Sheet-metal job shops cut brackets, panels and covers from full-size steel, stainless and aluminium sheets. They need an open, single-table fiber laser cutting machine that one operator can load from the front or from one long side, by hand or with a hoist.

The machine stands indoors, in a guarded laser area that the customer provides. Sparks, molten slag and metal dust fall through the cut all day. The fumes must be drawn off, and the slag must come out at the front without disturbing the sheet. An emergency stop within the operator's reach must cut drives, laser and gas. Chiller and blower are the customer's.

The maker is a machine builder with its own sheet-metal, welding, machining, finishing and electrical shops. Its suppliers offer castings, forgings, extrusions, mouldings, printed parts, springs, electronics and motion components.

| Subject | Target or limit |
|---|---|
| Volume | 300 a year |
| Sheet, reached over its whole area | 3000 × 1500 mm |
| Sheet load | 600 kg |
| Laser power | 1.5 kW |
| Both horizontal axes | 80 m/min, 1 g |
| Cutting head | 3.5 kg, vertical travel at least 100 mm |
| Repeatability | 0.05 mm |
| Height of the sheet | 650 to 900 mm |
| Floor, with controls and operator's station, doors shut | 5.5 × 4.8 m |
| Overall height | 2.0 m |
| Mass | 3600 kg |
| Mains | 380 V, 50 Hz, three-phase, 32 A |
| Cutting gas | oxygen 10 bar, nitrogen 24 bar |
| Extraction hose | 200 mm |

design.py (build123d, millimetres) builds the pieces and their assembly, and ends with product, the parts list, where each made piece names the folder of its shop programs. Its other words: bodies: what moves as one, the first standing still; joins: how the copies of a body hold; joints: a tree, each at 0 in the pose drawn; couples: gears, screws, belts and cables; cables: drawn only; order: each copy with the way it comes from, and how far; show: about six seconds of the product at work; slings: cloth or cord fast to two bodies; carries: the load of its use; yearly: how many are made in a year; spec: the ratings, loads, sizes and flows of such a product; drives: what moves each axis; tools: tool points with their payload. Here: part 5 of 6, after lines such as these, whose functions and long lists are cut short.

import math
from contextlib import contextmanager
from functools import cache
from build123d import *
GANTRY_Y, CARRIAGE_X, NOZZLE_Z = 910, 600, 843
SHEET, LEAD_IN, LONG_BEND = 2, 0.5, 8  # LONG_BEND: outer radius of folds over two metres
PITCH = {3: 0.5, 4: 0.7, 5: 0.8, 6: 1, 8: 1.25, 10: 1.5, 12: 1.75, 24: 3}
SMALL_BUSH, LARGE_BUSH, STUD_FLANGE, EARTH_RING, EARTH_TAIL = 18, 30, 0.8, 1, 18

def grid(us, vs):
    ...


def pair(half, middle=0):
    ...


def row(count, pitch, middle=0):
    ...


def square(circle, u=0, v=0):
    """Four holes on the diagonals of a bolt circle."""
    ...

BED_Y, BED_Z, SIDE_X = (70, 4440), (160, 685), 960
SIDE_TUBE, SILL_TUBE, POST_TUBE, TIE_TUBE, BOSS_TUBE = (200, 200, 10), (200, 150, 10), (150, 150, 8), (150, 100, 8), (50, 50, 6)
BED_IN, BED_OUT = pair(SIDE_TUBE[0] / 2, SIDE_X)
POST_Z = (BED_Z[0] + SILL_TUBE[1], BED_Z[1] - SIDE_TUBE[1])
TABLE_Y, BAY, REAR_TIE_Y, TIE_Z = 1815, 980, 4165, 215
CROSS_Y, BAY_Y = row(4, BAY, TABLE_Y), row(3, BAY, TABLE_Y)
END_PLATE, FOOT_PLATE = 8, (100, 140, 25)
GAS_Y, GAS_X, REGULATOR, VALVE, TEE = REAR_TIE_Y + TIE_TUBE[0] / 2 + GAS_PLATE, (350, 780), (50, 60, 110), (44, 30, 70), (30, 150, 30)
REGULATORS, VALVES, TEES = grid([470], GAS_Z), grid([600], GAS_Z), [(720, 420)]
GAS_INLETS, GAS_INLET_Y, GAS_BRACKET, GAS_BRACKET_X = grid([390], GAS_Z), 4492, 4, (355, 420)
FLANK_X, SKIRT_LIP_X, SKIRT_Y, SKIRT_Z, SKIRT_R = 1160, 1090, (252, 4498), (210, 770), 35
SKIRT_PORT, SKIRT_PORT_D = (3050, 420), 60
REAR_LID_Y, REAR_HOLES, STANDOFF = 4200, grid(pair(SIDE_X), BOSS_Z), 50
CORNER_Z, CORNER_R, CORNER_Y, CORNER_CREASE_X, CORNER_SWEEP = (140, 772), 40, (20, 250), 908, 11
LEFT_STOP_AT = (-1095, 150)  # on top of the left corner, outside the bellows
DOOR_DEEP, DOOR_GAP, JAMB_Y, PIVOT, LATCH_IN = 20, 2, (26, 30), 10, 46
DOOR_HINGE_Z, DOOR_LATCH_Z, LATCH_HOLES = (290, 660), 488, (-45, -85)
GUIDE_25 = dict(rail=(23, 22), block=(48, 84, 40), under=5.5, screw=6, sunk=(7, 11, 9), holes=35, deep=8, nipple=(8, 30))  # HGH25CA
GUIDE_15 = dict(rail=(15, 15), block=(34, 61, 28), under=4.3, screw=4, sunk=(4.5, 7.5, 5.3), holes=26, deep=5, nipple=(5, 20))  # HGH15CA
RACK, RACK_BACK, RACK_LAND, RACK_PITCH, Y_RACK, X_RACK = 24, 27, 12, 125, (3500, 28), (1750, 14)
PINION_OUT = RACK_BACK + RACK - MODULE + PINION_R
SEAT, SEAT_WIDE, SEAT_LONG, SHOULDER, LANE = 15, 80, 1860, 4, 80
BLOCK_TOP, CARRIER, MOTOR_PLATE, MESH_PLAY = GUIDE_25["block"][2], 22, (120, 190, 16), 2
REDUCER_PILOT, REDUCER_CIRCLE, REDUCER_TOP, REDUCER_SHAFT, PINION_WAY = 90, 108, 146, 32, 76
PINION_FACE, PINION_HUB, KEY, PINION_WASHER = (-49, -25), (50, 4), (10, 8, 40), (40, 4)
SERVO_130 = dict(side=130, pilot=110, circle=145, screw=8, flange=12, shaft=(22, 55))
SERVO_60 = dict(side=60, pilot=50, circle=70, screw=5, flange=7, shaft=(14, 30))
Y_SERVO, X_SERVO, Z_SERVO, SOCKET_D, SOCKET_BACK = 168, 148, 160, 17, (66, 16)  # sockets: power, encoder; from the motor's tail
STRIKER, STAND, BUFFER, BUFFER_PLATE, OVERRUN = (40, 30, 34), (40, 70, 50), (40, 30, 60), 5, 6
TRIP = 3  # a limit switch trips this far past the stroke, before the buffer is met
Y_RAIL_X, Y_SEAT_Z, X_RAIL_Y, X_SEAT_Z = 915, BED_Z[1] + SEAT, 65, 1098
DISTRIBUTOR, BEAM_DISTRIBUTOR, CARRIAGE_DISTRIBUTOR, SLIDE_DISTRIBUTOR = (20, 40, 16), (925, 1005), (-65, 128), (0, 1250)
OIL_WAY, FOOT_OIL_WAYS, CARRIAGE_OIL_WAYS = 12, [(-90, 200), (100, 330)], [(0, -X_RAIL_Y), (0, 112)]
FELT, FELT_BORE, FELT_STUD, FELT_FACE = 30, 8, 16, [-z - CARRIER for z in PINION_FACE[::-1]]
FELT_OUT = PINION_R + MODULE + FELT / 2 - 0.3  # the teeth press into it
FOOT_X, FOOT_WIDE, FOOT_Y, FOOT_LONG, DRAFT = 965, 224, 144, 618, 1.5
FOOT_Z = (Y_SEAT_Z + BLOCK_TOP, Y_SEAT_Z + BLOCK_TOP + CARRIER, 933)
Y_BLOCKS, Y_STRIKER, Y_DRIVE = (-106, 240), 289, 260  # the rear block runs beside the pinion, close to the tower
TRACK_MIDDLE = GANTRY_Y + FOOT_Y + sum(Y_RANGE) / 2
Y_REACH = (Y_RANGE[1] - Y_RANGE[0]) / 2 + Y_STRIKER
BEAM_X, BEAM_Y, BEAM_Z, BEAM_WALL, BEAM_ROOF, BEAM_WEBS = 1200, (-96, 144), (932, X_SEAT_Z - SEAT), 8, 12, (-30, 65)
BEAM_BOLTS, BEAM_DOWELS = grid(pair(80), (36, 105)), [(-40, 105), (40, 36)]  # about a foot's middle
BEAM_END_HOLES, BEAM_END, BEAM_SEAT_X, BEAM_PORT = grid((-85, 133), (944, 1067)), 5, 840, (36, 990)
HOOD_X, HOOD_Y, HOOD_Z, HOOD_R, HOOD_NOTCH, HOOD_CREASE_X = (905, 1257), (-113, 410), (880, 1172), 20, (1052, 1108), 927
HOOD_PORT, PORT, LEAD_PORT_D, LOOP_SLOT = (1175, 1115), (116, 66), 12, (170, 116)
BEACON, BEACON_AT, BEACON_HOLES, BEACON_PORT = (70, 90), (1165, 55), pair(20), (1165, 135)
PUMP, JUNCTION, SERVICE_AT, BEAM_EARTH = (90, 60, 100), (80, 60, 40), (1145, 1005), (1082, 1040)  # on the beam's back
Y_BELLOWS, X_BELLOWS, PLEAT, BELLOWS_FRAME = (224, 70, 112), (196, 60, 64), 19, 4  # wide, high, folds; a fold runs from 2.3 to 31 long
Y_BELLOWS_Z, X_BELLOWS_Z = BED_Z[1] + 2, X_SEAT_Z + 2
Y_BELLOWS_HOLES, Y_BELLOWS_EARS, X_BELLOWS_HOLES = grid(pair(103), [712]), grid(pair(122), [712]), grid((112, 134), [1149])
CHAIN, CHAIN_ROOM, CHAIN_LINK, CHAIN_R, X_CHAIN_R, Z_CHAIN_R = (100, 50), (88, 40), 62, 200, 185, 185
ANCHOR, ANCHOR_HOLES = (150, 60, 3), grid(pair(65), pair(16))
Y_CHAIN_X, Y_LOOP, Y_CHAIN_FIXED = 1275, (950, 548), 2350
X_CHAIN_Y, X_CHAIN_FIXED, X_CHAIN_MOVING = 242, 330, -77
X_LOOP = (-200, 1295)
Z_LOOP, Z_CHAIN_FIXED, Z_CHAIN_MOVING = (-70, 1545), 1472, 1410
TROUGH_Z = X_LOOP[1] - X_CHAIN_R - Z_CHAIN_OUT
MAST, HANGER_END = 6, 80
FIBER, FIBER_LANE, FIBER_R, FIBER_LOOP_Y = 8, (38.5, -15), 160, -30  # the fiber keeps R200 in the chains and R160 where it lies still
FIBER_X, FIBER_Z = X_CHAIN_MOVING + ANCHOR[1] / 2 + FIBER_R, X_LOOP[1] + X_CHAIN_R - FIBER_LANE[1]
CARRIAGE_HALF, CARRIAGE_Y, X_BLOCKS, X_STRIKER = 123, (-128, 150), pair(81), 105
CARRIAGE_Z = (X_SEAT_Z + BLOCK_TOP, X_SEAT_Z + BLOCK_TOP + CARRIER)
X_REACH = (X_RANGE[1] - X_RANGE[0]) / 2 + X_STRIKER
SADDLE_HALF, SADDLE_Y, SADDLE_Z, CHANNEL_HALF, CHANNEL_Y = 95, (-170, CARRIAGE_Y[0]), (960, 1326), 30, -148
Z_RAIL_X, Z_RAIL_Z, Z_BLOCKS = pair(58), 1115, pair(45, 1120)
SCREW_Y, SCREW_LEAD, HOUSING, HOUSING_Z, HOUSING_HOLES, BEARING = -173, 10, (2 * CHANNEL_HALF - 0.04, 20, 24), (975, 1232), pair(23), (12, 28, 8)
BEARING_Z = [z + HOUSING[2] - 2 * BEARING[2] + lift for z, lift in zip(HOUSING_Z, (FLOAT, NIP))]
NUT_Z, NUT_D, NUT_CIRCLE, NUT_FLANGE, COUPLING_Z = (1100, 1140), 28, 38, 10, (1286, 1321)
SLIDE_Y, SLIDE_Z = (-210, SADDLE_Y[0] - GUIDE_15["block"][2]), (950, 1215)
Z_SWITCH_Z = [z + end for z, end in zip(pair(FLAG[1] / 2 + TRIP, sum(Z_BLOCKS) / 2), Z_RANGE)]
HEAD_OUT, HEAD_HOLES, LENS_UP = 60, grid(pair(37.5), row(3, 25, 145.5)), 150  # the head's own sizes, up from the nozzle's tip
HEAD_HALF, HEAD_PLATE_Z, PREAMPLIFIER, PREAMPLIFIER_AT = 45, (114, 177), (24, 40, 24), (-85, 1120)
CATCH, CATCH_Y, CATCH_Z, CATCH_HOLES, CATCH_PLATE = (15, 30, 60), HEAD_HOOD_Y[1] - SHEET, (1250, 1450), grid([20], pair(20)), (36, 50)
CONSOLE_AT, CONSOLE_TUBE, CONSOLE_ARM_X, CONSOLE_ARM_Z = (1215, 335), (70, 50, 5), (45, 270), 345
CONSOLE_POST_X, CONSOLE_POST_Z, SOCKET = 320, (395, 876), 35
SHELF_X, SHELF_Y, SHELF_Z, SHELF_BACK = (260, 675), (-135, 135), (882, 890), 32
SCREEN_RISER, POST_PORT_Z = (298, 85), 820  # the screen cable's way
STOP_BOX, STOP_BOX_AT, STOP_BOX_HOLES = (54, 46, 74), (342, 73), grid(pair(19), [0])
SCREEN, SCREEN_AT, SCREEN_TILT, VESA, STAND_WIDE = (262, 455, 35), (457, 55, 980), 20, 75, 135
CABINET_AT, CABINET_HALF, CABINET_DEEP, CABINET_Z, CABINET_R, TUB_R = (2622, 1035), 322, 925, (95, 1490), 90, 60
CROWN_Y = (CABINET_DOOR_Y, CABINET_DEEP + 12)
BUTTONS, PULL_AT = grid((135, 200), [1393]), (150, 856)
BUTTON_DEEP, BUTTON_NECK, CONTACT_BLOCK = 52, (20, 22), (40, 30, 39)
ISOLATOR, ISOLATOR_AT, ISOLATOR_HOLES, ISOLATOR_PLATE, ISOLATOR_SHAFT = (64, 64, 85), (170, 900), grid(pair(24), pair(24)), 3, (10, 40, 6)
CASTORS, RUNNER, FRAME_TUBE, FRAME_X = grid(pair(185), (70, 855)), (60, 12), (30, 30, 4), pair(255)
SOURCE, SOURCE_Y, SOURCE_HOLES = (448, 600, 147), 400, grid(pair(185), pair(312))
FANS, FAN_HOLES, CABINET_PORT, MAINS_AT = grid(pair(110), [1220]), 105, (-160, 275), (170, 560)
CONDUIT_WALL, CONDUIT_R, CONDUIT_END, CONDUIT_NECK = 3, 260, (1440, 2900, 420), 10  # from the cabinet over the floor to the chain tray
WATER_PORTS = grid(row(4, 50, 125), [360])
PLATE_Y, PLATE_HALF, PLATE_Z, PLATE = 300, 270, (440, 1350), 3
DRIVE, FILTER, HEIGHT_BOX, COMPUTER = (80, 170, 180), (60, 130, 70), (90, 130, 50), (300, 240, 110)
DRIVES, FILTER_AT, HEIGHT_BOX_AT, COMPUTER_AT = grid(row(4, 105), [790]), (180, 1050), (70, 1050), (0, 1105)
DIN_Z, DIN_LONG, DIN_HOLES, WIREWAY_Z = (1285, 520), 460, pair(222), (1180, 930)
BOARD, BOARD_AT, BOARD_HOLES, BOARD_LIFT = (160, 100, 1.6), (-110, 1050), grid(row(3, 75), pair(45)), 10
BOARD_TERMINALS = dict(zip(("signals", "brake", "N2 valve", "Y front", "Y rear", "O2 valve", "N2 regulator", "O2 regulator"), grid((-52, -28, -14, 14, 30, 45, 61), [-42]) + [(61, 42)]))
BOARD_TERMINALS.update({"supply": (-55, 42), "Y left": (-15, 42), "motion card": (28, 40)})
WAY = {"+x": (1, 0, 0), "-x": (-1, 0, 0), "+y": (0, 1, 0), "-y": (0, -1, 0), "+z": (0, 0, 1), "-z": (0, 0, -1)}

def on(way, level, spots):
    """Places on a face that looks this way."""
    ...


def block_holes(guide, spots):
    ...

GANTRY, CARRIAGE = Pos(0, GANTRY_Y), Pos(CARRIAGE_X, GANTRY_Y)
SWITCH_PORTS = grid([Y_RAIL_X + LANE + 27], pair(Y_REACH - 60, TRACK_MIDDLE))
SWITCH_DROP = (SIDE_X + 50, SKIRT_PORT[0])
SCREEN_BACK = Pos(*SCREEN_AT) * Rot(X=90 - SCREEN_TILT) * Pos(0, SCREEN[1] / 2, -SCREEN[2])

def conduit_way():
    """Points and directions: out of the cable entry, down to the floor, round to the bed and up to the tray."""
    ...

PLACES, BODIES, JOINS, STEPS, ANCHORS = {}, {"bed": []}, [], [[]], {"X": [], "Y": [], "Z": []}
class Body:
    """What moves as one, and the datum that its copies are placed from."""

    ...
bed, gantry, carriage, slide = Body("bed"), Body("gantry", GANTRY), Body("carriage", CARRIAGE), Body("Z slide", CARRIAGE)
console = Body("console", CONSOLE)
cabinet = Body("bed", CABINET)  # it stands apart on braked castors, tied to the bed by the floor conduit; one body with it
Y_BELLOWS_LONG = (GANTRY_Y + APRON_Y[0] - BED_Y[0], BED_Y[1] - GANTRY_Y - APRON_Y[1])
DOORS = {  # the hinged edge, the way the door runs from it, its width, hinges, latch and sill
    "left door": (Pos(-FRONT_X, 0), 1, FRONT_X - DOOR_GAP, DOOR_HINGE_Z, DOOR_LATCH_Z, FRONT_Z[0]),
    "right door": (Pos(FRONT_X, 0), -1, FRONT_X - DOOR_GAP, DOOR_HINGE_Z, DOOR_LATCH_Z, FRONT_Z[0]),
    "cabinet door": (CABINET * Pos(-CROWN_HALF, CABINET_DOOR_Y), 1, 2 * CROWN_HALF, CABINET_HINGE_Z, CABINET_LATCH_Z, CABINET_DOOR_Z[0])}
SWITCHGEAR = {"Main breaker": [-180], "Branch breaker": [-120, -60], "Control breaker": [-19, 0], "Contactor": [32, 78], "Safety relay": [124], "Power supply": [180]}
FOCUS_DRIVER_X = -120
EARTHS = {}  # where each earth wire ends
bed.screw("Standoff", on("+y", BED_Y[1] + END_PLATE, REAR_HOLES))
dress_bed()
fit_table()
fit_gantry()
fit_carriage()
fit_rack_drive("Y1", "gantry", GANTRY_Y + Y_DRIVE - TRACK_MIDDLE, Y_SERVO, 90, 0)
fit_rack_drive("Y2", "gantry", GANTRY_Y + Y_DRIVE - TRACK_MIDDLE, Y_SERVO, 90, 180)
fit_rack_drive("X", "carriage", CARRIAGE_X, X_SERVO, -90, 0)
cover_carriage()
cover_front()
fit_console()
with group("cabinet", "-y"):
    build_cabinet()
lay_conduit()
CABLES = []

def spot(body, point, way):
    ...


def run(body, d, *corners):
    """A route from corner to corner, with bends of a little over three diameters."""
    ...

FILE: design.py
def against(route):
    return [[body, point, tuple(-v for v in way)] for body, point, way in route[::-1]]


def in_lane(stations, lane):
    """One cable's place in a flat bundle. A station is (body, middle, direction, across)."""
    frames = [(body, Vector(point), Vector(WAY[way] if isinstance(way, str) else way).normalized(), Vector(WAY[across])) for body, point, way, across in stations]
    return [spot(body, tuple(point + across * lane[0] + across.cross(way) * lane[1]), tuple(way)) for body, point, way, across in frames]


def cable(d, route, colour="black"):
    CABLES.append({"d": d, "finish": f"{colour} rubber", "through": route})


LANES = dict(zip(("X power", "X encoder", "Z power", "Z encoder", "Y1 power", "Y1 encoder", "Y2 power", "Y2 encoder", "signals", "earth",
                  "gas", "height", "water in", "water out", "fiber", "focus"), grid(row(8, 11), pair(10))))
LANES["fiber"] = FIBER_LANE
RISE_Y, RISE_R, X_RUN_Z = 480, (HOOD_PORT[1] - Y_LOOP[1] - CHAIN_R) / 2, pair(X_CHAIN_R, X_LOOP[1])
FLOOR_WAY = [(cabinet, (CABINET_PORT[0], CABINET_DEEP - 25, CABINET_PORT[1]), "+y", "+x"), *[(bed, point, way, "+x" if way.Y else "+y") for point, way in conduit_way()]]
Y_WAY = [(bed, (Y_CHAIN_X, 2735, CONDUIT_END[2]), "-y", "-x"), (bed, (Y_CHAIN_X, Y_CHAIN_FIXED + 60, Y_LOOP[1] - CHAIN_R), "-y", "-x"), (gantry, (Y_CHAIN_X, Y_LOOP[0] - GANTRY_Y, Y_LOOP[1] - CHAIN_R), "-y", "-x"),
         (gantry, (Y_CHAIN_X, Y_LOOP[0] - GANTRY_Y - CHAIN_R, Y_LOOP[1]), "+z", "-x"), *[(gantry, (Y_CHAIN_X, y, Y_LOOP[1] + CHAIN_R), "+y", "-x") for y in (Y_LOOP[0] - GANTRY_Y, RISE_Y)],
         (gantry, ((Y_CHAIN_X + HOOD_PORT[0]) / 2, RISE_Y + RISE_R, HOOD_PORT[1] - RISE_R), (HOOD_PORT[0] - Y_CHAIN_X, 0, 2 * RISE_R), "-x"), (gantry, (HOOD_PORT[0], RISE_Y, HOOD_PORT[1]), "-y", "-x")]
PORT_WAY = [(gantry, (HOOD_PORT[0], HOOD_Y[1] - 10, HOOD_PORT[1]), "-y", "-x")]
HOOD_WAY = [(gantry, (x, X_CHAIN_Y, HOOD_PORT[1]), "-x", "+y") for x in (935, 880)]
X_WAY = [*[(gantry, (x, X_CHAIN_Y, X_RUN_Z[0]), "-x", "+y") for x in (700, X_CHAIN_FIXED)],
         *[(carriage, (X_LOOP[0] - CARRIAGE_X + x, X_CHAIN_Y, z), way, "+y") for x, z, way in ((0, X_RUN_Z[0], "-x"), (-X_CHAIN_R, X_LOOP[1], "+z"), (0, X_RUN_Z[1], "+x"))],
         (carriage, (X_CHAIN_MOVING + ANCHOR[1] / 2, X_CHAIN_Y, X_RUN_Z[1]), "+x", "+y")]
Z_WAY = [*[(carriage, (0, Z_LOOP[0] + Z_CHAIN_R, z), "+z", "+x") for z in (Z_CHAIN_FIXED - 40, Z_LOOP[1])], (carriage, (0, Z_LOOP[0], Z_LOOP[1] + Z_CHAIN_R), "-y", "+x"),
         *[(slide, (0, Z_LOOP[0] - Z_CHAIN_R, z), "-z", "+x") for z in (Z_LOOP[1], Z_CHAIN_MOVING - 35)]]
DRIVE_FRONT, SOURCE_BACK, SOURCE_FLOOR, WIRE_Y = PLATE_Y - DRIVE[2] - 8, SOURCE_Y + SOURCE[1] / 2, CABINET_Z[0] + SHEET + RUNNER[1], PLATE_Y - 30
COMPUTER_BACK = PLATE_Y + PLATE + COMPUTER[2] + 8


def from_front(d, x, y, z, lane):
    """From a socket that faces the door, down and under the mounting plate."""
    return run(cabinet, d, (x, y, z), (x, 70, z), (x, 70, CABINET_PORT[1] + lane[1]), (x, 520, CABINET_PORT[1] + lane[1]))


def from_computer(d, x, lane):
    z = COMPUTER_AT[1] - COMPUTER[1] / 2 + 14
    return run(cabinet, d, (x, COMPUTER_BACK, z), (x, COMPUTER_BACK + 40, z), (x, COMPUTER_BACK + 40, CABINET_PORT[1] + lane[1]), (x, 600, CABINET_PORT[1] + lane[1]))


def from_x_chain(lane, level):
    """Corners out of the X chain's end and down, at the back of the carriage box."""
    x, y, z = 30 - lane[1], X_CHAIN_Y + lane[0], X_RUN_Z[1] - lane[1]
    return [(X_CHAIN_MOVING + 45, y, z), (x, y, z), (x, y, level)]


def under_z_chain(lane, level):
    return [(lane[0], Z_LOOP[0] + Z_CHAIN_R - lane[1], z) for z in (level, Z_CHAIN_FIXED - 55)]


def over_carriage(d, x_lane, z_lane):
    """Through the X chain, the carriage box and the Z chain."""
    return in_lane(X_WAY, x_lane) + run(carriage, d, *from_x_chain(x_lane, 1340), *under_z_chain(z_lane, 1340)) + in_lane(Z_WAY, z_lane)


def terminal(name):
    return (BOARD_AT[0] + BOARD_TERMINALS[name][0], PLATE_Y - BOARD_LIFT - BOARD[2], BOARD_AT[1] + BOARD_TERMINALS[name][1])


def wire_motors():
    plugs = dict(zip(grid(("Z", "Y1", "Y2", "X"), ("power", "encoder")), PLACES["Motor plug"]))
    for axis, (drive_x, drive_z) in zip(("X", "Z", "Y1", "Y2"), DRIVES):
        for kind, socket in (("power", -22), ("encoder", 14)):
            d, (u, v), body = 6 if kind == "encoder" else 7 if axis == "Z" else 9, LANES[f"{axis} {kind}"], gantry if axis[0] == "Y" else carriage
            end = (body.datum.inverse() * plugs[axis, kind] * Pos(30, 0, 22)).position
            route = from_front(d, drive_x + socket, DRIVE_FRONT, drive_z - 50, (u, v)) + in_lane(FLOOR_WAY + Y_WAY, (u, v))
            if axis == "Y2":
                x, z = HOOD_PORT[0] - u, HOOD_PORT[1] + v
                tail = [(x, HOOD_Y[1], z), (x, end.Y, z), (x, end.Y, end.Z)]
            elif axis == "Y1":
                route += in_lane(HOOD_WAY, (u, v))
                x, y, z = end.X + 35 - v / 2, 157 + v / 2, TROUGH_Z + 22
                tail = [(650, y, z), (x, y, z), (x, end.Y, end.Z)]
            else:
                route += in_lane(HOOD_WAY + X_WAY, (u, v))
                x, z = (end.X, 1400 + v) if axis == "X" else (98, 1290 + v)
                tail = [*from_x_chain((u, v), z), (x, CARRIAGE_Y[1], z), *([(x, end.Y + 40, end.Z)] if axis == "X" else [(x, -60 + v, z), (x, -60 + v, end.Z), (x, end.Y, end.Z)])]
            cable(d, route + run(body, d, *tail, tuple(end)))


def lay_fiber():
    """In the carriage box it makes one wide loop, clipped to the right wall, and leans from there into the Z chain."""
    lane, lean = (12, FIBER_LANE[1]), tuple(Vector(-0.4, 0, 1).normalized())
    loop = [((FIBER_X, X_CHAIN_Y + FIBER_LANE[0] - FIBER_R, FIBER_Z), "-y"), ((FIBER_X, FIBER_LOOP_Y, FIBER_Z), "-y"), ((FIBER_X, FIBER_LOOP_Y - FIBER_R, FIBER_Z - FIBER_R), "-z"),
            ((FIBER_X, FIBER_LOOP_Y, FIBER_Z - 2 * FIBER_R), "+y"), ((54, FIBER_LOOP_Y + FIBER_R, FIBER_Z - FIBER_R), lean)]
    cable(FIBER, [spot(cabinet, (-130, SOURCE_BACK + 30, SOURCE_FLOOR + 115), "+y")] + in_lane(FLOOR_WAY + Y_WAY + HOOD_WAY + X_WAY, FIBER_LANE)
          + [spot(carriage, *station) for station in loop] + in_lane(Z_WAY[1:-1], lane) + [spot(slide, (0, SLIDE_Y[0] - HEAD_OUT, NOZZLE_Z + 455), "-z")])


def wire_head():
    axis_y, gas_y = SLIDE_Y[0] - HEAD_OUT, GAS_Y + 18
    low, high = [(PREAMPLIFIER_AT[0], SLIDE_Y[0] - 16, z) for z in pair(PREAMPLIFIER[1] / 2, PREAMPLIFIER_AT[1])]

    def head(x, y, z):
        return (x, axis_y + y, NOZZLE_Z + z)

    cable(4, [spot(slide, low, "-z"), spot(slide, head(-40, 0, 87), "-z")])
    starts = {"focus": from_front(6, FOCUS_DRIVER_X + 15, PLATE_Y - 57, DIN_Z[1] - 38, LANES["focus"]),
              "height": from_front(5, HEIGHT_BOX_AT[0] + 30, PLATE_Y - HEIGHT_BOX[2] - 8, HEIGHT_BOX_AT[1] - 51, LANES["height"])}
    for name, (x, z), y in zip(("water in", "water out"), WATER_PORTS[::3], (850, 820)):
        starts[name] = run(cabinet, 8, (x, CABINET_DEEP - 20, z), (x, y, z), (CABINET_PORT[0] + LANES[name][0], y, CABINET_PORT[1] + LANES[name][1]), (CABINET_PORT[0] + LANES[name][0], 885, CABINET_PORT[1] + LANES[name][1]))
    for name, d, lane, end in (("water in", 8, (20, 10), head(20, 19, 271)), ("water out", 8, (-20, 10), head(-20, 19, 271)), ("gas", 10, (38, -10), head(47, 0, 113)),
                               ("height", 5, (-38, -10), high), ("focus", 6, (-24, -10), head(-21, -19, 255))):
        if name == "gas":
            route = run(bed, d, (TEES[0][0] + 27, gas_y, 420), (1125, gas_y, 420), (1125, SKIRT_PORT[0] + 13, 407), (Y_CHAIN_X - 16, SKIRT_PORT[0] + 13, 407), (Y_CHAIN_X - 16, 2950, 407))
        else:
            route = starts[name] + in_lane(FLOOR_WAY, LANES[name])
        cable(d, route + in_lane(Y_WAY + HOOD_WAY, LANES[name]) + over_carriage(d, LANES[name], lane) + [spot(slide, end, "-z")])
    for x, z in WATER_PORTS[1:3]:
        cable(12, [spot(cabinet, (x, SOURCE_BACK + 30, SOURCE_FLOOR + 100), "+y"), spot(cabinet, (x, CABINET_DEEP - 20, z), "+y")], "blue")
    for (inlet, z), (regulator, _), (valve, _) in zip(GAS_INLETS, REGULATORS, VALVES):  # nitrogen below, oxygen above
        cable(10, run(bed, 10, (inlet, GAS_INLET_Y - 20, z), (inlet, gas_y, z), (regulator - 37, gas_y, z)), "blue")
        for span in ((regulator + 37, valve - 34), (valve + 34, TEES[0][0] - 27)):
            cable(10, run(bed, 10, *[(x, gas_y, z) for x in span]), "blue")


def wire_gantry():
    (x, z), face, bend, gap = SERVICE_AT, BEAM_Y[1] + JUNCTION[2] + 8, BEAM_Y[1] + 85, BEAM_X + 30
    cable(8, from_front(8, *terminal("signals"), LANES["signals"]) + in_lane(FLOOR_WAY + Y_WAY + PORT_WAY, LANES["signals"]) + [spot(gantry, (x - 5, face, z + 16), "-y")])
    beacon = [(*BEACON_PORT, HOOD_Z[1] + 14), (*BEACON_PORT, BEAM_Z[1] + 10), (BEACON_AT[0], bend, BEAM_Z[1] + 10), (BEACON_AT[0], bend, z + 16)]
    cable(4, run(gantry, 4, (BEACON_AT[0], BEACON_AT[1] + BEACON[0] / 2, HOOD_Z[1] + 14), *beacon, (BEACON_AT[0], face, z + 16)))

    def through_beam(k):
        """Along the beam's middle cell, out of its right end and round to the junction box."""
        return [(gap, BEAM_PORT[0], BEAM_PORT[1] + 6 * k), (gap, bend, z - 16), (x + 15 * k, bend, z - 16), (x + 15 * k, face, z - 16)]

    for side in (-1, 1):
        switch, drop, low = side * (X_REACH + STRIKER[1] / 2 + TRIP), side * (FOOT_X + BEAM_BOLTS[-1][0]), BEAM_Z[1] + 6
        cable(4, run(gantry, 4, (switch, LANE - X_RAIL_Y + 9, low), (switch, 42, low), (drop - side * 45, 42, low), (drop - side * 20, BEAM_PORT[0], low + 12), (drop, BEAM_PORT[0], low + 12),
                     (drop, BEAM_PORT[0], BEAM_PORT[1] + 6 * side), *through_beam(side)))
    cable(4, run(gantry, 4, (-x - PUMP[0] / 2, face, z), (-gap, face, z), (-gap, *BEAM_PORT), *through_beam(0)))
    for k, (height, name) in enumerate(zip(Z_SWITCH_Z, ("signals", "earth"))):
        (u, v), near, y = LANES[name], x - 26 + 8 * k, sum(SADDLE_Y) / 2
        inside, level = 101 + 4 * k, 1230 + 5 * k
        cable(4, run(gantry, 4, (near, face, z + 16), (near, X_CHAIN_Y + u, z + 16), (near, X_CHAIN_Y + u, HOOD_PORT[1] + v), (1060, X_CHAIN_Y + u, HOOD_PORT[1] + v)) + in_lane(HOOD_WAY + X_WAY, (u, v))
              + run(carriage, 4, *from_x_chain((u, v), level), (inside, CARRIAGE_Y[1], level), (inside, y, level), (inside, y, height), (inside, SADDLE_Y[0], height)))


def pipe_oil():
    def pipe(body, *corners, d=4):
        cable(d, run(body, d, *corners), "white")

    (x, z), (wide, long, deep), (pump_x, pump_z), gap = BEAM_DISTRIBUTOR, DISTRIBUTOR, SERVICE_AT, BEAM_X + 38
    y, pump_y, (to_blocks_x, to_blocks_y), (to_felt_x, to_felt_y) = BEAM_Y[1] + 10, BEAM_Y[1] + 80, *FOOT_OIL_WAYS
    fitting, level = GUIDE_25["block"][1] / 2 + GUIDE_25["nipple"][0], GUIDE_25["nipple"][1]

    def felt_rim(centre, start):
        return tuple(Vector(centre) + (Vector(start) - Vector(centre)).normalized() * FELT / 2)

    pipe(gantry, (PUMP[0] / 2 - pump_x, y, pump_z), (-x - wide / 2, y, z))
    pipe(gantry, (-pump_x - PUMP[0] / 2, pump_y, pump_z), (-gap, pump_y, pump_z), *[(end, BEAM_PORT[0] - 7, BEAM_PORT[1]) for end in pair(gap)],
         (gap, y + 20, z - 40), (x + 135, y + 20, z - 40), (x + 60, y, z), (x + wide / 2, y, z))
    for side in (-1, 1):
        for k, block_y in zip((-1, 1), Y_BLOCKS):
            port, rail, inside, drop, nipple = side * (x - 3 + 3 * k), side * Y_RAIL_X, side * (FOOT_X + to_blocks_x), to_blocks_y - 2 * k, block_y - k * fitting
            under_sole = [(inside, drop), (inside, nipple - 20 * k), (rail, nipple - 20 * k), (rail, nipple)]
            pipe(gantry, (port, y, z - long / 2), (port, y, 930), (inside, drop, 860), *[(*corner, Y_SEAT_Z + level) for corner in under_sole])
        outside, under = side * (FOOT_X + to_felt_x), FOOT_Z[0] - 6
        pipe(gantry, (side * (x + 6), y, z - long / 2), (side * (x + 6), y, 945), (outside, y, 945), (outside, to_felt_y, 945), (outside, to_felt_y, under),
             felt_rim((side * (Y_RAIL_X + PINION_OUT), Y_DRIVE + FELT_OUT, under), (outside, to_felt_y, under)))

    (u, v), (cx, cy), top, under = LANES["Y2 encoder"], CARRIAGE_DISTRIBUTOR, CARRIAGE_Z[1] + deep, X_SEAT_Z + level
    cable(4, run(gantry, 4, (x, y, z + long / 2), (x, y, HOOD_PORT[1] + v), (x, X_CHAIN_Y + u, HOOD_PORT[1] + v), (x - 25, X_CHAIN_Y + u, HOOD_PORT[1] + v)) + in_lane(HOOD_WAY[1:] + X_WAY, (u, v))
          + run(carriage, 4, *from_x_chain((u, v), top + 70), (cx, cy + 5, top + 70), (cx, cy + 5, top)), "white")
    for k, block_x in zip((-1, 1), X_BLOCKS):
        for (_, way), rail, port in zip(CARRIAGE_OIL_WAYS, pair(X_RAIL_Y), (cx - 2.5 + 2.5 * k, cx + 10 + 2.5 * k)):
            over, last = top + 30 + 2.5 * k, [(2 * k, way, under), (2 * k, rail, under), (block_x - k * fitting, rail, under)]
            pipe(carriage, (port, cy - 5, top), (port, cy - 5, over), *[(port, way, over)] * (rail < 0), (2 * k, way, over), *last)
    way, bend = CARRIAGE_OIL_WAYS[1][1] + 3, (0, X_RAIL_Y + 20, under)
    pipe(carriage, (cx + 12, cy + 5, top), (cx + 12, cy + 5, top + 40), (0, way, top + 40), (0, way, under), bend, felt_rim((FELT_OUT, PINION_OUT - X_RAIL_Y, under), bend))

    lane, (_, sz), y = (-38, 10), SLIDE_DISTRIBUTOR, SLIDE_Y[0] - MAST - 10
    cable(4, [spot(carriage, (cx - 12, cy + 5, top), "+z")] + in_lane(Z_WAY, lane) + [spot(slide, (0, y, sz + long / 2), "-z")], "white")
    fitting, behind, drop = GUIDE_15["block"][1] / 2 + GUIDE_15["nipple"][0], SADDLE_Y[0] - GUIDE_15["nipple"][1], 36.5
    for side, rail in zip((-1, 1), Z_RAIL_X):
        lower, upper = (block_z + fitting for block_z in Z_BLOCKS)
        pipe(slide, (side * wide / 2, y, sz + 6), (rail, y, sz + 6), (rail, behind, sz + 6), (rail, behind, upper), d=3)
        pipe(slide, (side * wide / 2, y, sz - 14), (side * drop, y, sz - 14), (side * drop, behind, sz - 14), (side * drop, behind, lower + 12), (rail, behind, lower + 12), (rail, behind, lower), d=3)
    nut = (SCREW_Y - 7, NUT_Z[1] + NUT_FLANGE / 2)
    pipe(slide, (wide / 2, y, sz - 4), (drop, y, sz - 4), (drop, nut[0], sz - 4), (drop, *nut), (23, *nut), d=3)


def wire_bed():
    """Eleven cables leave the floor conduit for the skirt's grommet."""
    (port_y, port_z), wall = SKIRT_PORT, CONSOLE_AT[1]
    gas = {"N2 valve": (VALVES[0], VALVE), "O2 valve": (VALVES[1], VALVE), "N2 regulator": (REGULATORS[0], REGULATOR), "O2 regulator": (REGULATORS[1], REGULATOR)}
    names = ("stop box", "screen", "earth", "Y front", "Y rear", "Y left", *gas, "left stop")
    for k, (name, lane, (u, v)) in enumerate(zip(names, grid(row(11, 9), [21]), grid(row(4, 11), row(3, -12)))):
        y, z, d, tail = port_y + u, port_z + v, 4, []
        if name in BOARD_TERMINALS:
            start = from_front(d, *terminal(name), lane)
        if name == "screen":
            d, start, arm = 8, from_computer(8, -100, lane), CONSOLE_ARM_Z
            socket = [tuple((SCREEN_BACK * Pos(-100, -150, out)).position) for out in (-35, 0)]
            tail = [(CONSOLE_POST_X, 0, arm), (CONSOLE_POST_X, 0, POST_PORT_Z), (CONSOLE_POST_X, SCREEN_RISER[1], POST_PORT_Z), (*SCREEN_RISER, SHELF_Z[0] - 12), (*SCREEN_RISER, SCREEN_AT[2]), *socket]
        elif name == "stop box":
            d, start, arm, x, port = 5, from_front(5, SWITCHGEAR["Safety relay"][0], PLATE_Y - 97, DIN_Z[0] - 43, lane), CONSOLE_ARM_Z - 8, CONSOLE_POST_X + 7, POST_PORT_Z
            tail = [(x, 0, arm), (x, 0, port), (x, 35, port), (*STOP_BOX_AT, port), (*STOP_BOX_AT, SHELF_Z[1] - 16)]
        elif name == "earth":
            d, start, (x, back, height) = 5, from_front(5, 0, PLATE_Y - 34, DIN_Z[1] - 28, lane), EARTHS["bed"]
            corners = [(1090, y, z), (1090, back + 10, z), (x, back, height - 50), (x, back, height)]
        elif name == "left stop":  # along the front of a tie, then forward behind the left skirt
            d, start = 5, from_front(5, SWITCHGEAR["Safety relay"][0] - 15, PLATE_Y - 97, DIN_Z[0] - 43, lane)
            (x, front), tie, over = LEFT_STOP_AT, CROSS_Y[-1] - TIE_TUBE[0] / 2 - 10, POST_Z[0] + 8
            corners = [(1085, y, z), (1085, tie, over), (BED_IN - 20, tie, over), (BED_IN - 20, tie, TIE_Z), (20 - BED_IN, tie, TIE_Z), (20 - BED_IN, tie, over),
                       (x, tie, over), (x, front, over), (x, front, CORNER_Z[1] - 16)]
        elif name in gas:
            (x, height), size = gas[name]
            along, back = 1080 + 4 * k, GAS_Y + REGULATOR[2] + 4 * k
            corners = [(along, y, z), (along, back, z), (GAS_X[1], back, z), (x, back, height), (x, GAS_Y + size[2], height)]
        else:
            rear, side, rise, over = name == "Y rear", -1 if name == "Y left" else 1, (SWITCH_DROP[0] + v / 3, SWITCH_DROP[1]), BED_Z[1] + 14
            (x, drop), switch, tie = SWITCH_PORTS[rear], pair(Y_REACH + STRIKER[1] / 2 + TRIP, TRACK_MIDDLE)[rear], CROSS_Y[-1] - TIE_TUBE[0] / 2 - 4
            half = [(1085, y, z), (1085, tie, POST_Z[0] + 8), (BED_IN - 20, tie, POST_Z[0] + 8), (BED_IN - 20, tie, TIE_Z)]  # along the front of a tie
            across = half + [(-a, b, c) for a, b, c in half[::-1]]
            corners = across * (side < 0) + [(side * a, b, c) for a, b, c in ((*rise, z), (*rise, 600), (x, drop, 600), (x, drop, over), (x, switch, over), (Y_RAIL_X + LANE + 9, switch, over))]
        if tail:
            corners, tail = [(1100, y, z), (1100, wall, z), (1100, wall, arm), (FLANK_X + 15, wall, arm)], run(console, d, (CONSOLE_ARM_X[0], 0, arm), *tail)
        cable(d, start + in_lane(FLOOR_WAY, lane) + run(bed, d, (FLANK_X + 25, y, z), *corners) + tail)


def wire_cabinet():
    upper, lower = WIREWAY_Z
    top, over, under = DIN_Z[0], PLATE_Z[1] + 25, PLATE_Z[0] - 30
    slots = [15 * round(x / 15) for xs in SWITCHGEAR.values() for x in xs]
    main, *branches, first_contactor, contactor, relay, supply = [(x, top - half) for x, half in zip(slots, (41, 41, 41, 41, 41, 39, 39, 50, 62))]
    sockets_z = COMPUTER_AT[1] + COMPUTER[1] / 2 - 14

    def tap(clamp, shift=0, y=WIRE_Y):
        """From a terminal through a slot into the upper wireway."""
        return [(clamp[0] + shift, y, clamp[1]), (clamp[0] + shift, y, upper)]

    def wire(d, colour, *corners):
        cable(d, run(cabinet, d, *corners), colour)

    x, z = MAINS_AT
    (switch_in, switch_out), switch_y = pair(ISOLATOR[1] / 2, ISOLATOR_AT[1]), CABINET_DEEP - 75
    wire(18, "black", (x, CABINET_DEEP + 450, 9), (x, CABINET_DEEP + 130, 9), (x, CABINET_DEEP + 130, z), (x, switch_y, z), (x, switch_y, switch_in))
    wire(18, "black", (x, switch_y, switch_out), (x, switch_y, switch_out + 70), (x, 520, switch_out + 70), (x, 520, under), (x, WIRE_Y, under), (x, WIRE_Y, DIN_Z[1] - 35))
    filter_top, filter_in, filter_out = (FILTER_AT[0], FILTER_AT[1] + FILTER[1] / 2), WIRE_Y - 22, WIRE_Y + 2

    def link(d, colour, a, b, y, shifts=(0, 0)):
        wire(d, colour, *tap(a, shifts[0], y), *tap(b, shifts[1], y)[::-1])

    def bridge(d, a, b, y, shift):
        """Between two upper terminals, over the mounting plate's top."""
        wire(d, "black", (a[0] + shift, y, 2 * top - a[1]), (a[0] + shift, y, over), (b[0] + shift, y, over), (b[0] + shift, y, 2 * top - b[1]))

    for k in (-1, 0, 1):  # the three phases: cores of 6 mm2 as far as the branch breakers, 2.5 mm2 behind them
        y, pole = WIRE_Y + 6 * k, 15 * k
        wire(5, "black", (x + 10 * k, y, DIN_Z[1] + 35), (x + 10 * k, y, 610), (230, y, 610), (230, y, over), (main[0] + pole, y, over), (main[0] + pole, y, top + 41))
        link(5, "black", main, filter_top, filter_in + 5 * k, (pole, pole))
        for branch in branches[:2]:
            link(5, "black", filter_top, branch, filter_out + 5 * k, (pole, pole))
        bridge(4, branches[0], first_contactor, y - 20, pole)
        (a, low), (b, _), front = first_contactor, contactor, PLATE_Y - 105
        wire(4, "black", (a + pole, y, low), (a + pole, y, low - 18), (a + pole, front, low - 18), (b + pole, front, 2 * top - low + 18), (b + pole, y, 2 * top - low + 18), (b + pole, y, 2 * top - low))
    wire(5, "blue", (x + 20, WIRE_Y + 12, DIN_Z[1] + 35), (x + 20, WIRE_Y + 12, 610), (230, WIRE_Y + 12, 610), (230, WIRE_Y + 12, upper), *tap(filter_top, 15, WIRE_Y + 12)[::-1])  # neutral
    for k, branch in enumerate(branches[2:]):
        link(5, "black", filter_top, branch, filter_out, (15 * k, 0))
        link(5, "blue", filter_top, branch, WIRE_Y + 18)
    bridge(4, branches[2], (supply[0] - 15, supply[1]), WIRE_Y + 14, 0)
    for a, b, shifts in ((supply, relay, (0, 15)), (relay, contactor, (-15, 0)), (relay, first_contactor, (-15, 0)), (supply, (75, HEIGHT_BOX_AT[1] + HEIGHT_BOX[1] / 2), (0, 0))):
        link(4, "blue", a, b, WIRE_Y - 10, shifts)
    x, y, (low, high) = FOCUS_DRIVER_X - 15, WIRE_Y - 22, pair(45, DIN_Z[1])
    wire(4, "blue", *tap(relay, 0, y), (-230, y, upper), (-230, y, high + 40), (x, y, high + 40), (x, y, high))
    wire(6, "grey", (x, COMPUTER_BACK, 2 * COMPUTER_AT[1] - sockets_z), (x, COMPUTER_BACK + 40, 2 * COMPUTER_AT[1] - sockets_z), (x, COMPUTER_BACK + 40, under), (x, WIRE_Y, under), (x, WIRE_Y, low))
    x, y, z = terminal("supply")
    wire(4, "blue", *tap(relay, 0, y - 2), *tap((x, z), 0, y - 2)[::-1])
    (x, y, z), (u, v) = terminal("brake"), (DRIVES[1][0] - 22, DRIVES[1][1] - 35)
    wire(4, "blue", (x, y, z), (x, 85, z), (u, 85, v), (u, DRIVE_FRONT, v))
    for k, (x, z) in enumerate(DRIVES):
        y, slot, front, above = WIRE_Y - 12 + 8 * k, x - 22.5, DRIVE_FRONT - 22, z + DRIVE[1] / 2 + 12
        wire(6, "black", *tap(contactor, 0, y), (-222, y, upper), (-222, y, lower), (slot, y, lower), (slot, y, above), (slot, front, above), (slot, front, z + 25), (slot, DRIVE_FRONT, z + 25))
        lane, ahead = y - 6, front - 6  # its neutral runs beside the phase
        wire(4, "blue", (filter_top[0] + 15, lane, filter_top[1]), (filter_top[0] + 15, lane, upper - 10), (-214, lane, upper - 10), (-214, lane, lower + 10), (slot, lane, lower + 10),
             (slot, lane, above + 6), (slot, ahead, above + 6), (slot, ahead, z + 10), (slot, DRIVE_FRONT, z + 10))
        u, (box_x, box_z) = row(4, 30)[k], (HEIGHT_BOX_AT[0] - 15, HEIGHT_BOX_AT[1] - 51)
        to_card = [(x + 14, front, over + 15), (u, COMPUTER_BACK + 30, over + 15), (u, COMPUTER_BACK + 30, sockets_z), (u, COMPUTER_BACK, sockets_z)]
        to_height_controller = [(box_x, front, box_z), (box_x, PLATE_Y - HEIGHT_BOX[2] - 8, box_z)]
        wire(6, "grey", (x + 14, DRIVE_FRONT, z + 10), (x + 14, front, z + 10), *(to_height_controller if k == 1 else to_card))
    for x, y, z in ((HEIGHT_BOX_AT[0], PLATE_Y - HEIGHT_BOX[2] - 8, HEIGHT_BOX_AT[1] + 51), terminal("motion card")):
        wire(6, "grey", (x, y, z), (x, 150, z), (x, 150, over + 25), (x, COMPUTER_BACK + 30, over + 25), (x, COMPUTER_BACK + 30, sockets_z), (x, COMPUTER_BACK, sockets_z))
    wire(6, "black", (branches[3][0], WIRE_Y, top + 41), (branches[3][0], WIRE_Y, over - 10), (-120, COMPUTER_BACK + 30, over - 10), (-120, COMPUTER_BACK + 30, sockets_z), (-120, COMPUTER_BACK, sockets_z))
    for d, (x, z), (socket, y, up) in ((10, (branches[1][0], top + 41), (40, 30, 45)), (4, (relay[0], top + 50), (-40, 8, 62))):  # the source's mains and its interlock
        wire(d, "black", (x, WIRE_Y, z), (x, WIRE_Y, over + 40), (socket, SOURCE_BACK + 75, over + 40), (socket, SOURCE_BACK + 75, SOURCE_FLOOR + up), (socket, SOURCE_BACK + y, SOURCE_FLOOR + up))
    wire(6, "grey", (-20, COMPUTER_BACK, 2 * COMPUTER_AT[1] - sockets_z), (-20, SOURCE_BACK + 50, 2 * COMPUTER_AT[1] - sockets_z), (-65, SOURCE_BACK + 50, SOURCE_FLOOR + 62), (-65, SOURCE_BACK + 8, SOURCE_FLOOR + 62))
    for k, ((x, z), (fan, fan_z)) in enumerate(zip(BUTTONS, FANS)):
        wire(4, "blue", (x, CROWN_Y[0] + BUTTON_DEEP, z), (x, 60, z), (relay[0] + 15 * k, 215, z), (relay[0] + 15 * k, 215, top + 50))
        wire(4, "blue", (supply[0] + 15 * k, WIRE_Y, top + 62), (supply[0] + 15 * k, WIRE_Y, over - 10), (fan, CABINET_DEEP - 25, over - 10), (fan, CABINET_DEEP - 25, fan_z + 60))

def wire_earths():
    """From the terminal strip to each touchable part; the table hangs on the bed, the head's slide on the beam."""
    below, above = pair(35, DIN_Z[1])
    for name, x, level in (("mounting plate", -25, 590), ("Left side", -35, 580), ("Right side", -15, 580)):
        u, y, z = EARTHS[name]
        cable(4, run(cabinet, 4, (x, WIRE_Y, above), (x, WIRE_Y, level), (u, WIRE_Y, level), (u, y, level), (u, y, z)), "green")
    u, y, z = EARTHS["shell"]
    cable(4, run(cabinet, 4, (-15, WIRE_Y, below), (-15, WIRE_Y, 420), (u, y, 420), (u, y, z)), "green")
    x, y, z = 48, SOURCE_BACK + 30, SOURCE_FLOOR + 45  # the earth pin of the source's mains socket
    cable(4, run(cabinet, 4, (x, WIRE_Y, below), (x, WIRE_Y, 420), (x, y + 30, 420), (x, y + 30, z), (x, y, z)), "green")
    leaf = Body("cabinet door", DOORS["cabinet door"][0])
    cable(4, run(cabinet, 4, (-35, WIRE_Y, below), (-35, WIRE_Y, 440), (-180, 90, 440)) + [spot(cabinet, (-185, 25, 390), "-y"), spot(leaf, EARTHS[leaf.name], "+z")], "green")
    (x, y, z), (u, v, w) = EARTHS["bed"], EARTHS["table"]
    cable(4, run(bed, 4, (x, y, z), (x, y, z - 15), (u, y, z - 15), (u, y, w - 30), (u, v, w)), "green")
    stud = spot(gantry, EARTHS["beam"], "-z")
    cable(5, from_front(5, 20, PLATE_Y - 34, DIN_Z[1] - 28, LANES["earth"]) + in_lane(FLOOR_WAY + Y_WAY + PORT_WAY, LANES["earth"]) + [stud])
    cable(4, against([stud]) + in_lane(HOOD_WAY, LANES["Y2 power"]) + over_carriage(4, LANES["Y2 power"], (38, 10)) + [spot(slide, EARTHS["slide"], "-z")])


wire_motors()
lay_fiber()
wire_head()
wire_gantry()
pipe_oil()
wire_bed()
wire_cabinet()
wire_earths()


# ======== Pieces
S235, DC01, AL6061, AL5052 = "mild steel S235", "steel DC01", "aluminium 6061-T6", "aluminium 5052-H32"
WHITE, GREY, ORANGE, DARK, BLACK = "#f3f3f1 paint", "#9b9c9e paint", "#d2531c paint", "#2e3033 paint", "#1b1b1d paint"
Y_GUIDE, X_GUIDE, Z_GUIDE = "linear guide HGH25CA, rail 3700", "linear guide HGH25CA, rail 1840", "linear guide HGH15CA, rail 300"
Y_RACK_SET, X_RACK_SET = (f"helical rack and pinion set, module 2, 30 teeth, run of {size[0]}" for size in (Y_RACK, X_RACK))
REDUCER, BALL_SCREW = "planetary reducer 120, 5:1, with clamp hub", "ball screw SFU1610 with nut"
Y_MOTOR, X_MOTOR = "servo motor 1.5 kW, 2000 rpm, 7.2 Nm, with encoder", "servo motor 1 kW, 2000 rpm, 4.8 Nm, with encoder"
Z_MOTOR, HEAD = "servo motor 400 W, 3000 rpm, 1.3 Nm, with encoder and brake", "laser cutting head with focus servo motor and QBH clamp"
STOP_STATION = "emergency stop button in a box with gland, two NC contacts, 24 V"


def made(material, finish, *names):
    return {name: {"folder": name.lower().replace(" ", "_"), "material": material, "finish": finish} for name in names}


def bought(name, finish, grams, threaded=None, **more):
    return {"bought": name, "finish": finish, "grams": grams, **({"threads": threaded} if threaded else {}), **more}


def threads(places, size, deep, male=False, pitch=None):
    return [{"male": male, "d": size, "pitch": pitch or PITCH[size], "from": tuple(place.position), "to": tuple((place * Pos(0, 0, -deep)).position)} for place in places]


def block_threads(guide):
    return threads(on("+z", guide["block"][2], block_holes(guide, [(0, 0)])), guide["screw"], guide["deep"])


def socket_threads(frame, length):
    return threads(on("+x", frame["side"] / 2 + 10, [(0, length - back) for back in SOCKET_BACK]), SOCKET_D, 10, male=True, pitch=1)


def apron_end(way, level):
    return on(way, level, [(x, z - Y_BELLOWS_Z) for x, z in Y_BELLOWS_HOLES])


def placed(part, places):
    return [place * part for place in places]


PIECES = {
    **made(S235, DARK, "Left sill", "Right sill", "Tie", "Drawer track", "Post", "Left side beam", "Right side beam", "Cross member", "Bed end plate", "Foot plate",
           "Cover boss", "Skirt bracket", "Gas plate", "Duct", "Duct floor", "Duct end", "Duct outlet", "Spigot", "Funnel side", "Funnel end", "Tray arm", "Console web",
           "Console boss", "Rack guard", "Drawer stop", "Track keeper", "Duct ridge", "Cross ridge", "Table seat", "Gas bracket"),
    **made(S235, "steel", "Rail seat A", "Rail seat B"),
    **made(S235, GREY, "Left table side", "Right table side", "Table front", "Deck bearer", "Table lug", "Comb", "Table bar", "Shelf", "Screen stand", "Crown tie"),
    **made(S235, "blackened steel", "Striker", "Buffer stand", "Push bar", "Pinion washer", "Screw spacer", "Bearing cap", "Z flag"),
    **made(S235, "zinc steel", "Sheet stop", "Ball pad"),
    **made(DC01, "zinc steel", "Catch plate"),
    **made(S235, WHITE, "Door frame", "Console arm", "Console post", "Cabinet runner", "Cabinet rail", "Plate tab"),
    **made(DC01, WHITE, "Left skirt", "Right skirt", "Chain tray", "Rear panel", "Rear lid", "Front pan", "Front cheek", "Front hood", "Left door", "Right door",
           "Door corner", "Cabinet tub", "Cabinet shell", "Cabinet shoulder", "Panel keeper", "Left cabinet side", "Right cabinet side"),
    **made(DC01, GREY, "Deck", "Left corner face", "Right corner face", "Corner wrap", "Crown", "Crown cheek", "Cabinet door"),
    **made(DC01, DARK, "Drawer", "Drawer end"),
    **made(S235, DARK, "Drawer grip", "Drawer hook"),
    **made(DC01, BLACK, "Fascia", "Crown lid"),
    **made("galvanised steel DX51D", "zinc steel", "Mounting plate"),
    **made("stainless steel 304", "stainless steel", "Apron"),
    **made("aluminium A356", ORANGE, "Left gantry foot", "Right gantry foot"),
    **made(AL6061, "aluminium", "Beam", "Beam end plate", "Chain arm", "Motor plate", "Carriage plate", "Gusset", "Saddle", "Bearing housing", "Nut housing",
           "Z motor plate", "Z slide"),
    **made(AL5052, "aluminium", "Chain mast"),
    **made(AL5052, WHITE, "Beam casing", "Trough", "Left end hood", "Right end hood", "Left hood front", "Right hood front", "Hood rear", "Box lid", "Cap cleat",
           "Left box side", "Right box side", "Box roof", "Box web", "Chain hanger", "Head hood", "Head hood back", "Head hood face"),
    **made(AL5052, GREY, "End cap", "Cap front", "Cap rear", "Window bezel"),
    **made("acrylic", "#e0601e plastic", "Front strip", "Cap strip"),
    **made("acrylic", "#b5a912 plastic", "Window"),
    **made("PA12", GREY, "Face panel", "Side pad"),
    **made("FR4", "green plastic", "Terminal board"),
    "Cabinet door corner": {"folder": "door_corner", "material": DC01, "finish": GREY},
    **made(S235, "blackened steel", "Slat"),  # bare oiled strip, dark from its mill scale
    "Y rail": bought(Y_GUIDE, "steel", 11900),
    "Y block": bought(Y_GUIDE, "steel", 510, block_threads(GUIDE_25)),
    "X rail": bought(X_GUIDE, "steel", 5900),
    "X block": bought(X_GUIDE, "steel", 510, block_threads(GUIDE_25)),
    "Z rail": bought(Z_GUIDE, "steel", 435),
    "Z block": bought(Z_GUIDE, "steel", 180, block_threads(GUIDE_15)),
    "Y rack": bought(Y_RACK_SET, "steel", 14000),
    "Y pinion": bought(Y_RACK_SET, "steel", 780),
    "X rack": bought(X_RACK_SET, "steel", 7000),
    "X pinion": bought(X_RACK_SET, "steel", 780),
    "Reducer housing": bought(REDUCER, "aluminium", 5200, threads(on("-z", MOTOR_PLATE[2], square(REDUCER_CIRCLE)) + on("+z", REDUCER_TOP, square(SERVO_130["circle"])), 8, 16)),
    "Reducer output": bought(REDUCER, "steel", 1900, threads(on("-z", PINION_FACE[0] + 1, [(0, 0)]), 10, 24)),
    "Reducer input": bought(REDUCER, "steel", 650),
    "Y servo": bought(Y_MOTOR, "aluminium", 5700, socket_threads(SERVO_130, Y_SERVO)),
    "Y rotor": bought(Y_MOTOR, "steel", 1800),
    "X servo": bought(X_MOTOR, "aluminium", 5000, socket_threads(SERVO_130, X_SERVO)),
    "X rotor": bought(X_MOTOR, "steel", 1500),
    "Z servo": bought(Z_MOTOR, "aluminium", 1600, socket_threads(SERVO_60, Z_SERVO)),
    "Z rotor": bought(Z_MOTOR, "steel", 400),
    "Motor plug": bought("keyed angle plug M17, 20 A", "black plastic", 60, threads([Pos(0, 0, 9)], SOCKET_D, 9, pitch=1)),
    "Ball screw": bought(BALL_SCREW, "steel", 450, threads([Pos(0, 0, BEARING_Z[1] + 36)], 12, 15, male=True, pitch=1) + threads([Pos(0, 0, BEARING_Z[0] + 1)], 12, 11, male=True, pitch=1)),
    "Ball nut": bought(BALL_SCREW, "steel", 250),
    "Thrust bearing inner": bought("angular contact bearing 7001, 12 x 28 x 8", "steel", 7),
    "Thrust bearing outer": bought("angular contact bearing 7001, 12 x 28 x 8", "steel", 15),
    "Foot bearing inner": {"bought": "BEARING 6001"},
    "Foot bearing outer": {"bought": "BEARING 6001"},
    "Coupling": bought("clamp coupling 32 x 35, bores 10 and 14", "aluminium", 70),
    "Cutting head": bought(HEAD, "#3a3c40 paint", 3350),
    "Focus lens": bought(HEAD, "clear", 60),
    "Ceramic ring": bought(HEAD, "steel", 60),
    "Nozzle": bought(HEAD, "copper", 30),
    "Fiber plug": bought("QBH fiber connector", "stainless steel", 300),
    "Front Y bellows": bought("way cover bellows 224 x 70, 270 to 3350 long", "black fabric", 1600, threads(apron_end("+y", Y_BELLOWS_LONG[0]), 4, BELLOWS_FRAME), material="fabric"),
    "Rear Y bellows": bought("way cover bellows 224 x 70, 280 to 3400 long", "black fabric", 1600, threads(apron_end("-y", 0), 4, BELLOWS_FRAME), material="fabric"),
    "Left X bellows": bought("way cover bellows 196 x 60, 170 to 1900 long, left", "black fabric", 800, material="fabric"),
    "Right X bellows": bought("way cover bellows 196 x 60, 170 to 1900 long, right", "black fabric", 800, material="fabric"),
    "Y chain": bought("closed nylon cable chain 40 x 88, R200, 2460 long", "#2b2b2d plastic", 4400),
    "X chain": bought("closed nylon cable chain 40 x 88, R185, 1900 long", "#2b2b2d plastic", 3400),
    "Z chain": bought("closed nylon cable chain 40 x 88, R185, 850 long", "#2b2b2d plastic", 1500),
    "Chain anchor": bought("cable chain end bracket, clip-on, 100 wide, with strain relief comb", "blackened steel", 150),
    "Buffer": bought("polyurethane buffer block 40 x 30 x 60 on a steel plate", "black rubber", 100),
    "Limit switch": bought("inductive proximity switch 24 V, NC, 5 mm", "#e0b020 plastic", 40),
    "Levelling foot": bought("levelling foot M24, pad 96", BLACK, 1700, threads([Pos(0, 0, 165)], 24, 110, male=True)),
    "Ball unit": bought("ball transfer unit CY-25A", "zinc steel", 130),
    "Roller": bought("stud track roller 50 x 18, M10", "steel", 260, threads([Pos()], 10, 14, male=True)),
    "Hinge eye": bought("concealed door hinge 110 degrees, M6 stud", "zinc steel", 35, threads(on("+y", JAMB_Y[0] - PIVOT + 12, [(0, -10)]), 6, 12, male=True)),
    "Hinge pin": bought("concealed door hinge 110 degrees, M6 stud", "steel", 32, material=S235),
    "Latch body": bought("swing handle latch 34 x 126 with key lock", "chrome", 110, threads(on("-z", 0, grid([0], LATCH_HOLES)), 4, 6.5)),
    "Latch lever": bought("swing handle latch 34 x 126 with key lock", "chrome", 70, threads(on("-z", -JAMB_Y[1] - 2.8, [(0, 0)]), 5, 12)),
    "Pull": bought("panel pull 34 x 126", "chrome", 90, threads(on("-z", 0, grid([0], pair(45))), 4, 8)),
    "Hood hinge pin": bought("weld-on lift-off hinge 10 x 56, pin half", "aluminium", 11, material=AL6061),
    "Hood hinge cap": bought("weld-on lift-off hinge 10 x 56, socket half", "aluminium", 7, material=AL6061),
    "Beacon": bought("LED beacon 24 V 3 W", "#d8141a plastic", 150, threads(on("-z", 0, grid(BEACON_HOLES, [0])), 4, 10)),
    "Oil pump": bought("lubrication pump 24 V 10 W with reservoir and metering block", "#c9c4b0 plastic", 1400),
    "Oil distributor": bought("oil distributor with six metered outlets", "brass", 90),
    "Felt axle": bought("felt lubricating wheel 30 x 24 on an M6 axle", "steel", 20, threads([Pos()], 6, FELT_STUD, male=True), material="steel C45"),
    "Felt wheel": bought("felt lubricating wheel 30 x 24 on an M6 axle", "grey fabric", 6, material="felt"),
    "Preamplifier": bought("capacitive height sensor preamplifier", "aluminium", 60),
    "Junction box": bought("sensor junction box 24 V", "grey plastic", 200),
    "Gas regulator": bought("proportional gas regulator, brass with bronze filter, clean for oxygen, 30 bar, 24 V 5 W", "brass", 600),
    "Gas valve": bought("solenoid valve, normally shut, clean for oxygen, 30 bar, 24 V 8 W", "brass", 350),
    "Gas tee": bought("gas manifold with two check valves and a relief valve, clean for oxygen, 30 bar", "brass", 700),
    "Bulkhead": bought("hose bulkhead fitting M16, clean for oxygen", "brass", 50, threads([Pos()], 16, 20, male=True, pitch=1.5)),
    "Bulkhead nut": bought("panel nut M16x1.5", "brass", 9, threads([Pos(0, 0, 5)], 16, 5, pitch=1.5)),
    "Mains gland": bought("cable gland M32", "black plastic", 35, threads([Pos()], 32, 12, male=True, pitch=1.5)),
    "Gland nut": bought("panel nut M32x1.5", "black plastic", 5, threads([Pos(0, 0, 5)], 32, 5, pitch=1.5)),
    "Start button": bought("reset push button 22 mm, 24 V", "#35b24a plastic", 40, threads([Pos()], 22, 12, male=True, pitch=1)),
    "Stop button": bought("emergency stop button 22 mm, two NC contacts", "#d8141a plastic", 45, threads([Pos()], 22, 12, male=True, pitch=1)),
    "Contact block": bought("clip-on block of two contacts for a 22 mm button, 24 V", "black plastic", 30),
    "Stop box": bought(STOP_STATION, "#9b9c9e plastic", 110, threads(on("-z", 0, STOP_BOX_HOLES), 4, 14)),
    "Stop box button": bought(STOP_STATION, "#d8141a plastic", 20),
    "Isolator": bought("mains isolator switch, four poles with shrouded terminals, 380 V 40 A", "grey plastic", 280, threads(on("-z", 0, ISOLATOR_HOLES), 4, 10)),
    "Isolator shaft": bought("mains isolator switch, four poles with shrouded terminals, 380 V 40 A", "zinc steel", 25),
    "Isolator plate": bought("front plate 64 x 64 for padlocks", "#e8c020 plastic", 15),
    "Isolator handle": bought("push-on rotary handle for padlocks, 6 mm square", "#d8141a plastic", 45),
    "Button nut": bought("panel nut M22x1", "zinc steel", 8, threads([Pos(0, 0, 4)], 22, 4, pitch=1)),
    "Port trim": bought("clip-on edge trim, 710 long", "black rubber", 20, material="rubber EPDM"),
    "Skirt grommet": bought("grommet 60", "black rubber", 6, material="rubber EPDM"),
    "Lead grommet": bought("grommet 12", "black rubber", 1, material="rubber EPDM"),
    "Wall joint": bought("support arm wall joint 70 x 50, with friction swivel and settable stops", GREY, 900),
    "Swivel": bought("support arm wall joint 70 x 50, with friction swivel and settable stops", GREY, 800),
    "Elbow": bought("support arm elbow 70 x 50", GREY, 900),
    "Top coupler": bought("support arm flange coupler 70 x 50", WHITE, 350),
    "Screen": bought("monitor 21 inch, 24 V 30 W", "white plastic", 2800, threads(on("-z", 0, grid(pair(VESA / 2), pair(VESA / 2))), 4, 10)),
    "Screen glass": bought("monitor 21 inch, 24 V 30 W", "#101012 plastic", 600),
    "Keyboard": bought("wireless keyboard", "black plastic", 450),
    "Mouse": bought("wireless mouse", "black plastic", 90),
    "Castor": bought("twin castor 75 with brake, M10 stem", "black plastic", 450, threads([Pos(0, 0, 14)], 10, 14, male=True)),
    "Laser source": bought("fiber laser source 1.5 kW, water cooled, 380 V 5.5 kW", "#24364f paint", 48000),
    "Servo drive": bought("AC servo drive 230 V, 8.3 A rated, 25 A peak", "#34363a plastic", 2000),
    "Mains filter": bought("mains filter 380 V 40 A", "zinc steel", 900),
    "Height controller": bought("capacitive height controller 24 V", "#2c5aa0 paint", 600),
    "Computer": bought("industrial computer with motion card, 230 V 150 W", DARK, 5500),
    "DIN rail": bought("DIN rail 35 x 7.5", "zinc steel", 160),
    "Main breaker": bought("circuit breaker, three poles, 380 V 32 A", "white plastic", 350),
    "Branch breaker": bought("circuit breaker, three poles, 380 V 16 A", "white plastic", 350),
    "Control breaker": bought("circuit breaker, pole and neutral, 230 V 6 A", "white plastic", 120),
    "Contactor": bought("contactor 32 A, coil 24 V", "grey plastic", 500),
    "Safety relay": bought("two-channel safety relay 24 V", "#e8c11c plastic", 300),
    "Power supply": bought("power supply 230 V to 24 V 10 A", "aluminium", 1000),
    "Focus driver": bought("focus servo driver 24 V 2 A, with limit and home inputs", "#34363a plastic", 200),
    "Terminal strip": bought("terminal strip, 24 ways, 57 A", "grey plastic", 500),
    "Wireway": bought("slotted wiring duct 60 x 64", "grey plastic", 200),
    "Fan": bought("fan 120 mm, 24 V 6 W", "black plastic", 250, threads(on("-z", 0, grid(pair(FAN_HOLES / 2), pair(FAN_HOLES / 2))), 4, 10)),
    "Standoff": bought("hexagon spacer M6 x 50, male and female", "zinc steel", 33, threads([Pos()], 6, 15, male=True) + threads([Pos(0, 0, STANDOFF)], 6, 14)),
    "Board spacer": bought("hexagon spacer M3 x 10, male and female", "brass", 2, threads([Pos()], 3, 6, male=True) + threads([Pos(0, 0, BOARD_LIFT)], 3, 7)),
    "Bearing locknut": bought("self-locking slotted bearing nut M12x1", "steel", 14, threads([Pos(0, 0, 8)], 12, 8, pitch=1)),
    "Z buffer": bought("ring buffer 30 x 17 x 12", "black rubber", 7, material="rubber NBR"),
    "Hood catch": bought("magnetic catch 60 N", "aluminium", 55, threads(on("+x", 0, CATCH_HOLES), 4, 8)),
    "Latch cam": bought("latch tongue 42 with ramps, square 8", "zinc steel", 18),
    "Door cushion": bought("self-adhesive foam strip 16 x 9, 200 long", "black rubber", 4, material="foam"),
    "Weld stud": bought("weld stud ISO 13918 PT M5x10", "copper", 2, threads([Pos(0, 0, 10)], 5, 10 - STUD_FLANGE, male=True), material=S235),
    "Ring terminal": bought("toothed earth ring terminal M5", "brass", 2),
    "Small bush": bought("push-in grommet for a hole of 18", "black rubber", 2, material="rubber NBR"),
    "Large bush": bought("push-in grommet for a hole of 30", "black rubber", 3, material="rubber NBR"),
    "Cable entry": bought("split multi-cable gland frame with strain relief", "black plastic", 180),
    "Air filter": bought("filter cassette 120 with mat", "black plastic", 70, threads(on("-z", 0, grid(pair(FAN_HOLES / 2), pair(FAN_HOLES / 2))), 4, 10)),
    "Floor conduit": bought("steel cable conduit 116 x 66, R260, with flange and foot", "zinc steel", 6500),
    "Fiber clip": bought("self-adhesive cable clip 8", "black plastic", 2),
    "Wide washer M5": bought("wide washer 5.3 x 20 x 1.5", "zinc steel", 3),
    "Wide washer M8": bought("hardened thick washer 8.4 x 23 x 4, DIN 6340", "blackened steel", 11),
    "Key": bought("parallel key DIN 6885 A 10 x 8 x 40", "steel", 24),
    "Dowel": {"bought": "ISO2338 12x20"},
    "Small dowel": {"bought": "ISO2338 8x20"},
    "Clinch stud": {"bought": "STUD M5x12"},
    "Clinch nut M4": {"bought": "CLINCH M4"},
    "Clinch nut M5": {"bought": "CLINCH M5"},
    "Thin nut M24": {"bought": "ISO4035 M24"},
    "Thin nut M6": {"bought": "ISO4035 M6"},
    "Locknut M10": {"bought": "ISO7040 M10"},
    "Locknut M6": {"bought": "ISO7040 M6"},
    "Locknut M5": {"bought": "ISO7040 M5"},
    "Washer M8": {"bought": "ISO7089 M8"},
    "Set screw M6x25": {"bought": "ISO4026 M6x25"},
    "Tapping screw 4.2x13": {"bought": "TAPPING 4.2x13"},
    "Tapping screw 4.2x19": {"bought": "TAPPING 4.2x19"},
    **{name: {"bought": name.replace("Cap screw", "ISO4762")} for name in PLACES if name.startswith("Cap screw")},
    **{name: {"bought": name.replace("Button screw", "ISO7380")} for name in PLACES if name.startswith("Button screw")},
}
PIECES["Foot plate"]["threads"] = threads([Pos()], 24, FOOT_PLATE[2])


# ======== Motion
def joint(name, kind, base, at, way, span=None, moves=None, **more):
    return {"name": name, "type": kind, "on": base, "moves": moves or name, "at": tuple(at.position), "axis": WAY[way], **({"range": span} if span else {}), **more}


TIP = CARRIAGE * Pos(0, SLIDE_Y[0] - HEAD_OUT, NOZZLE_Z)
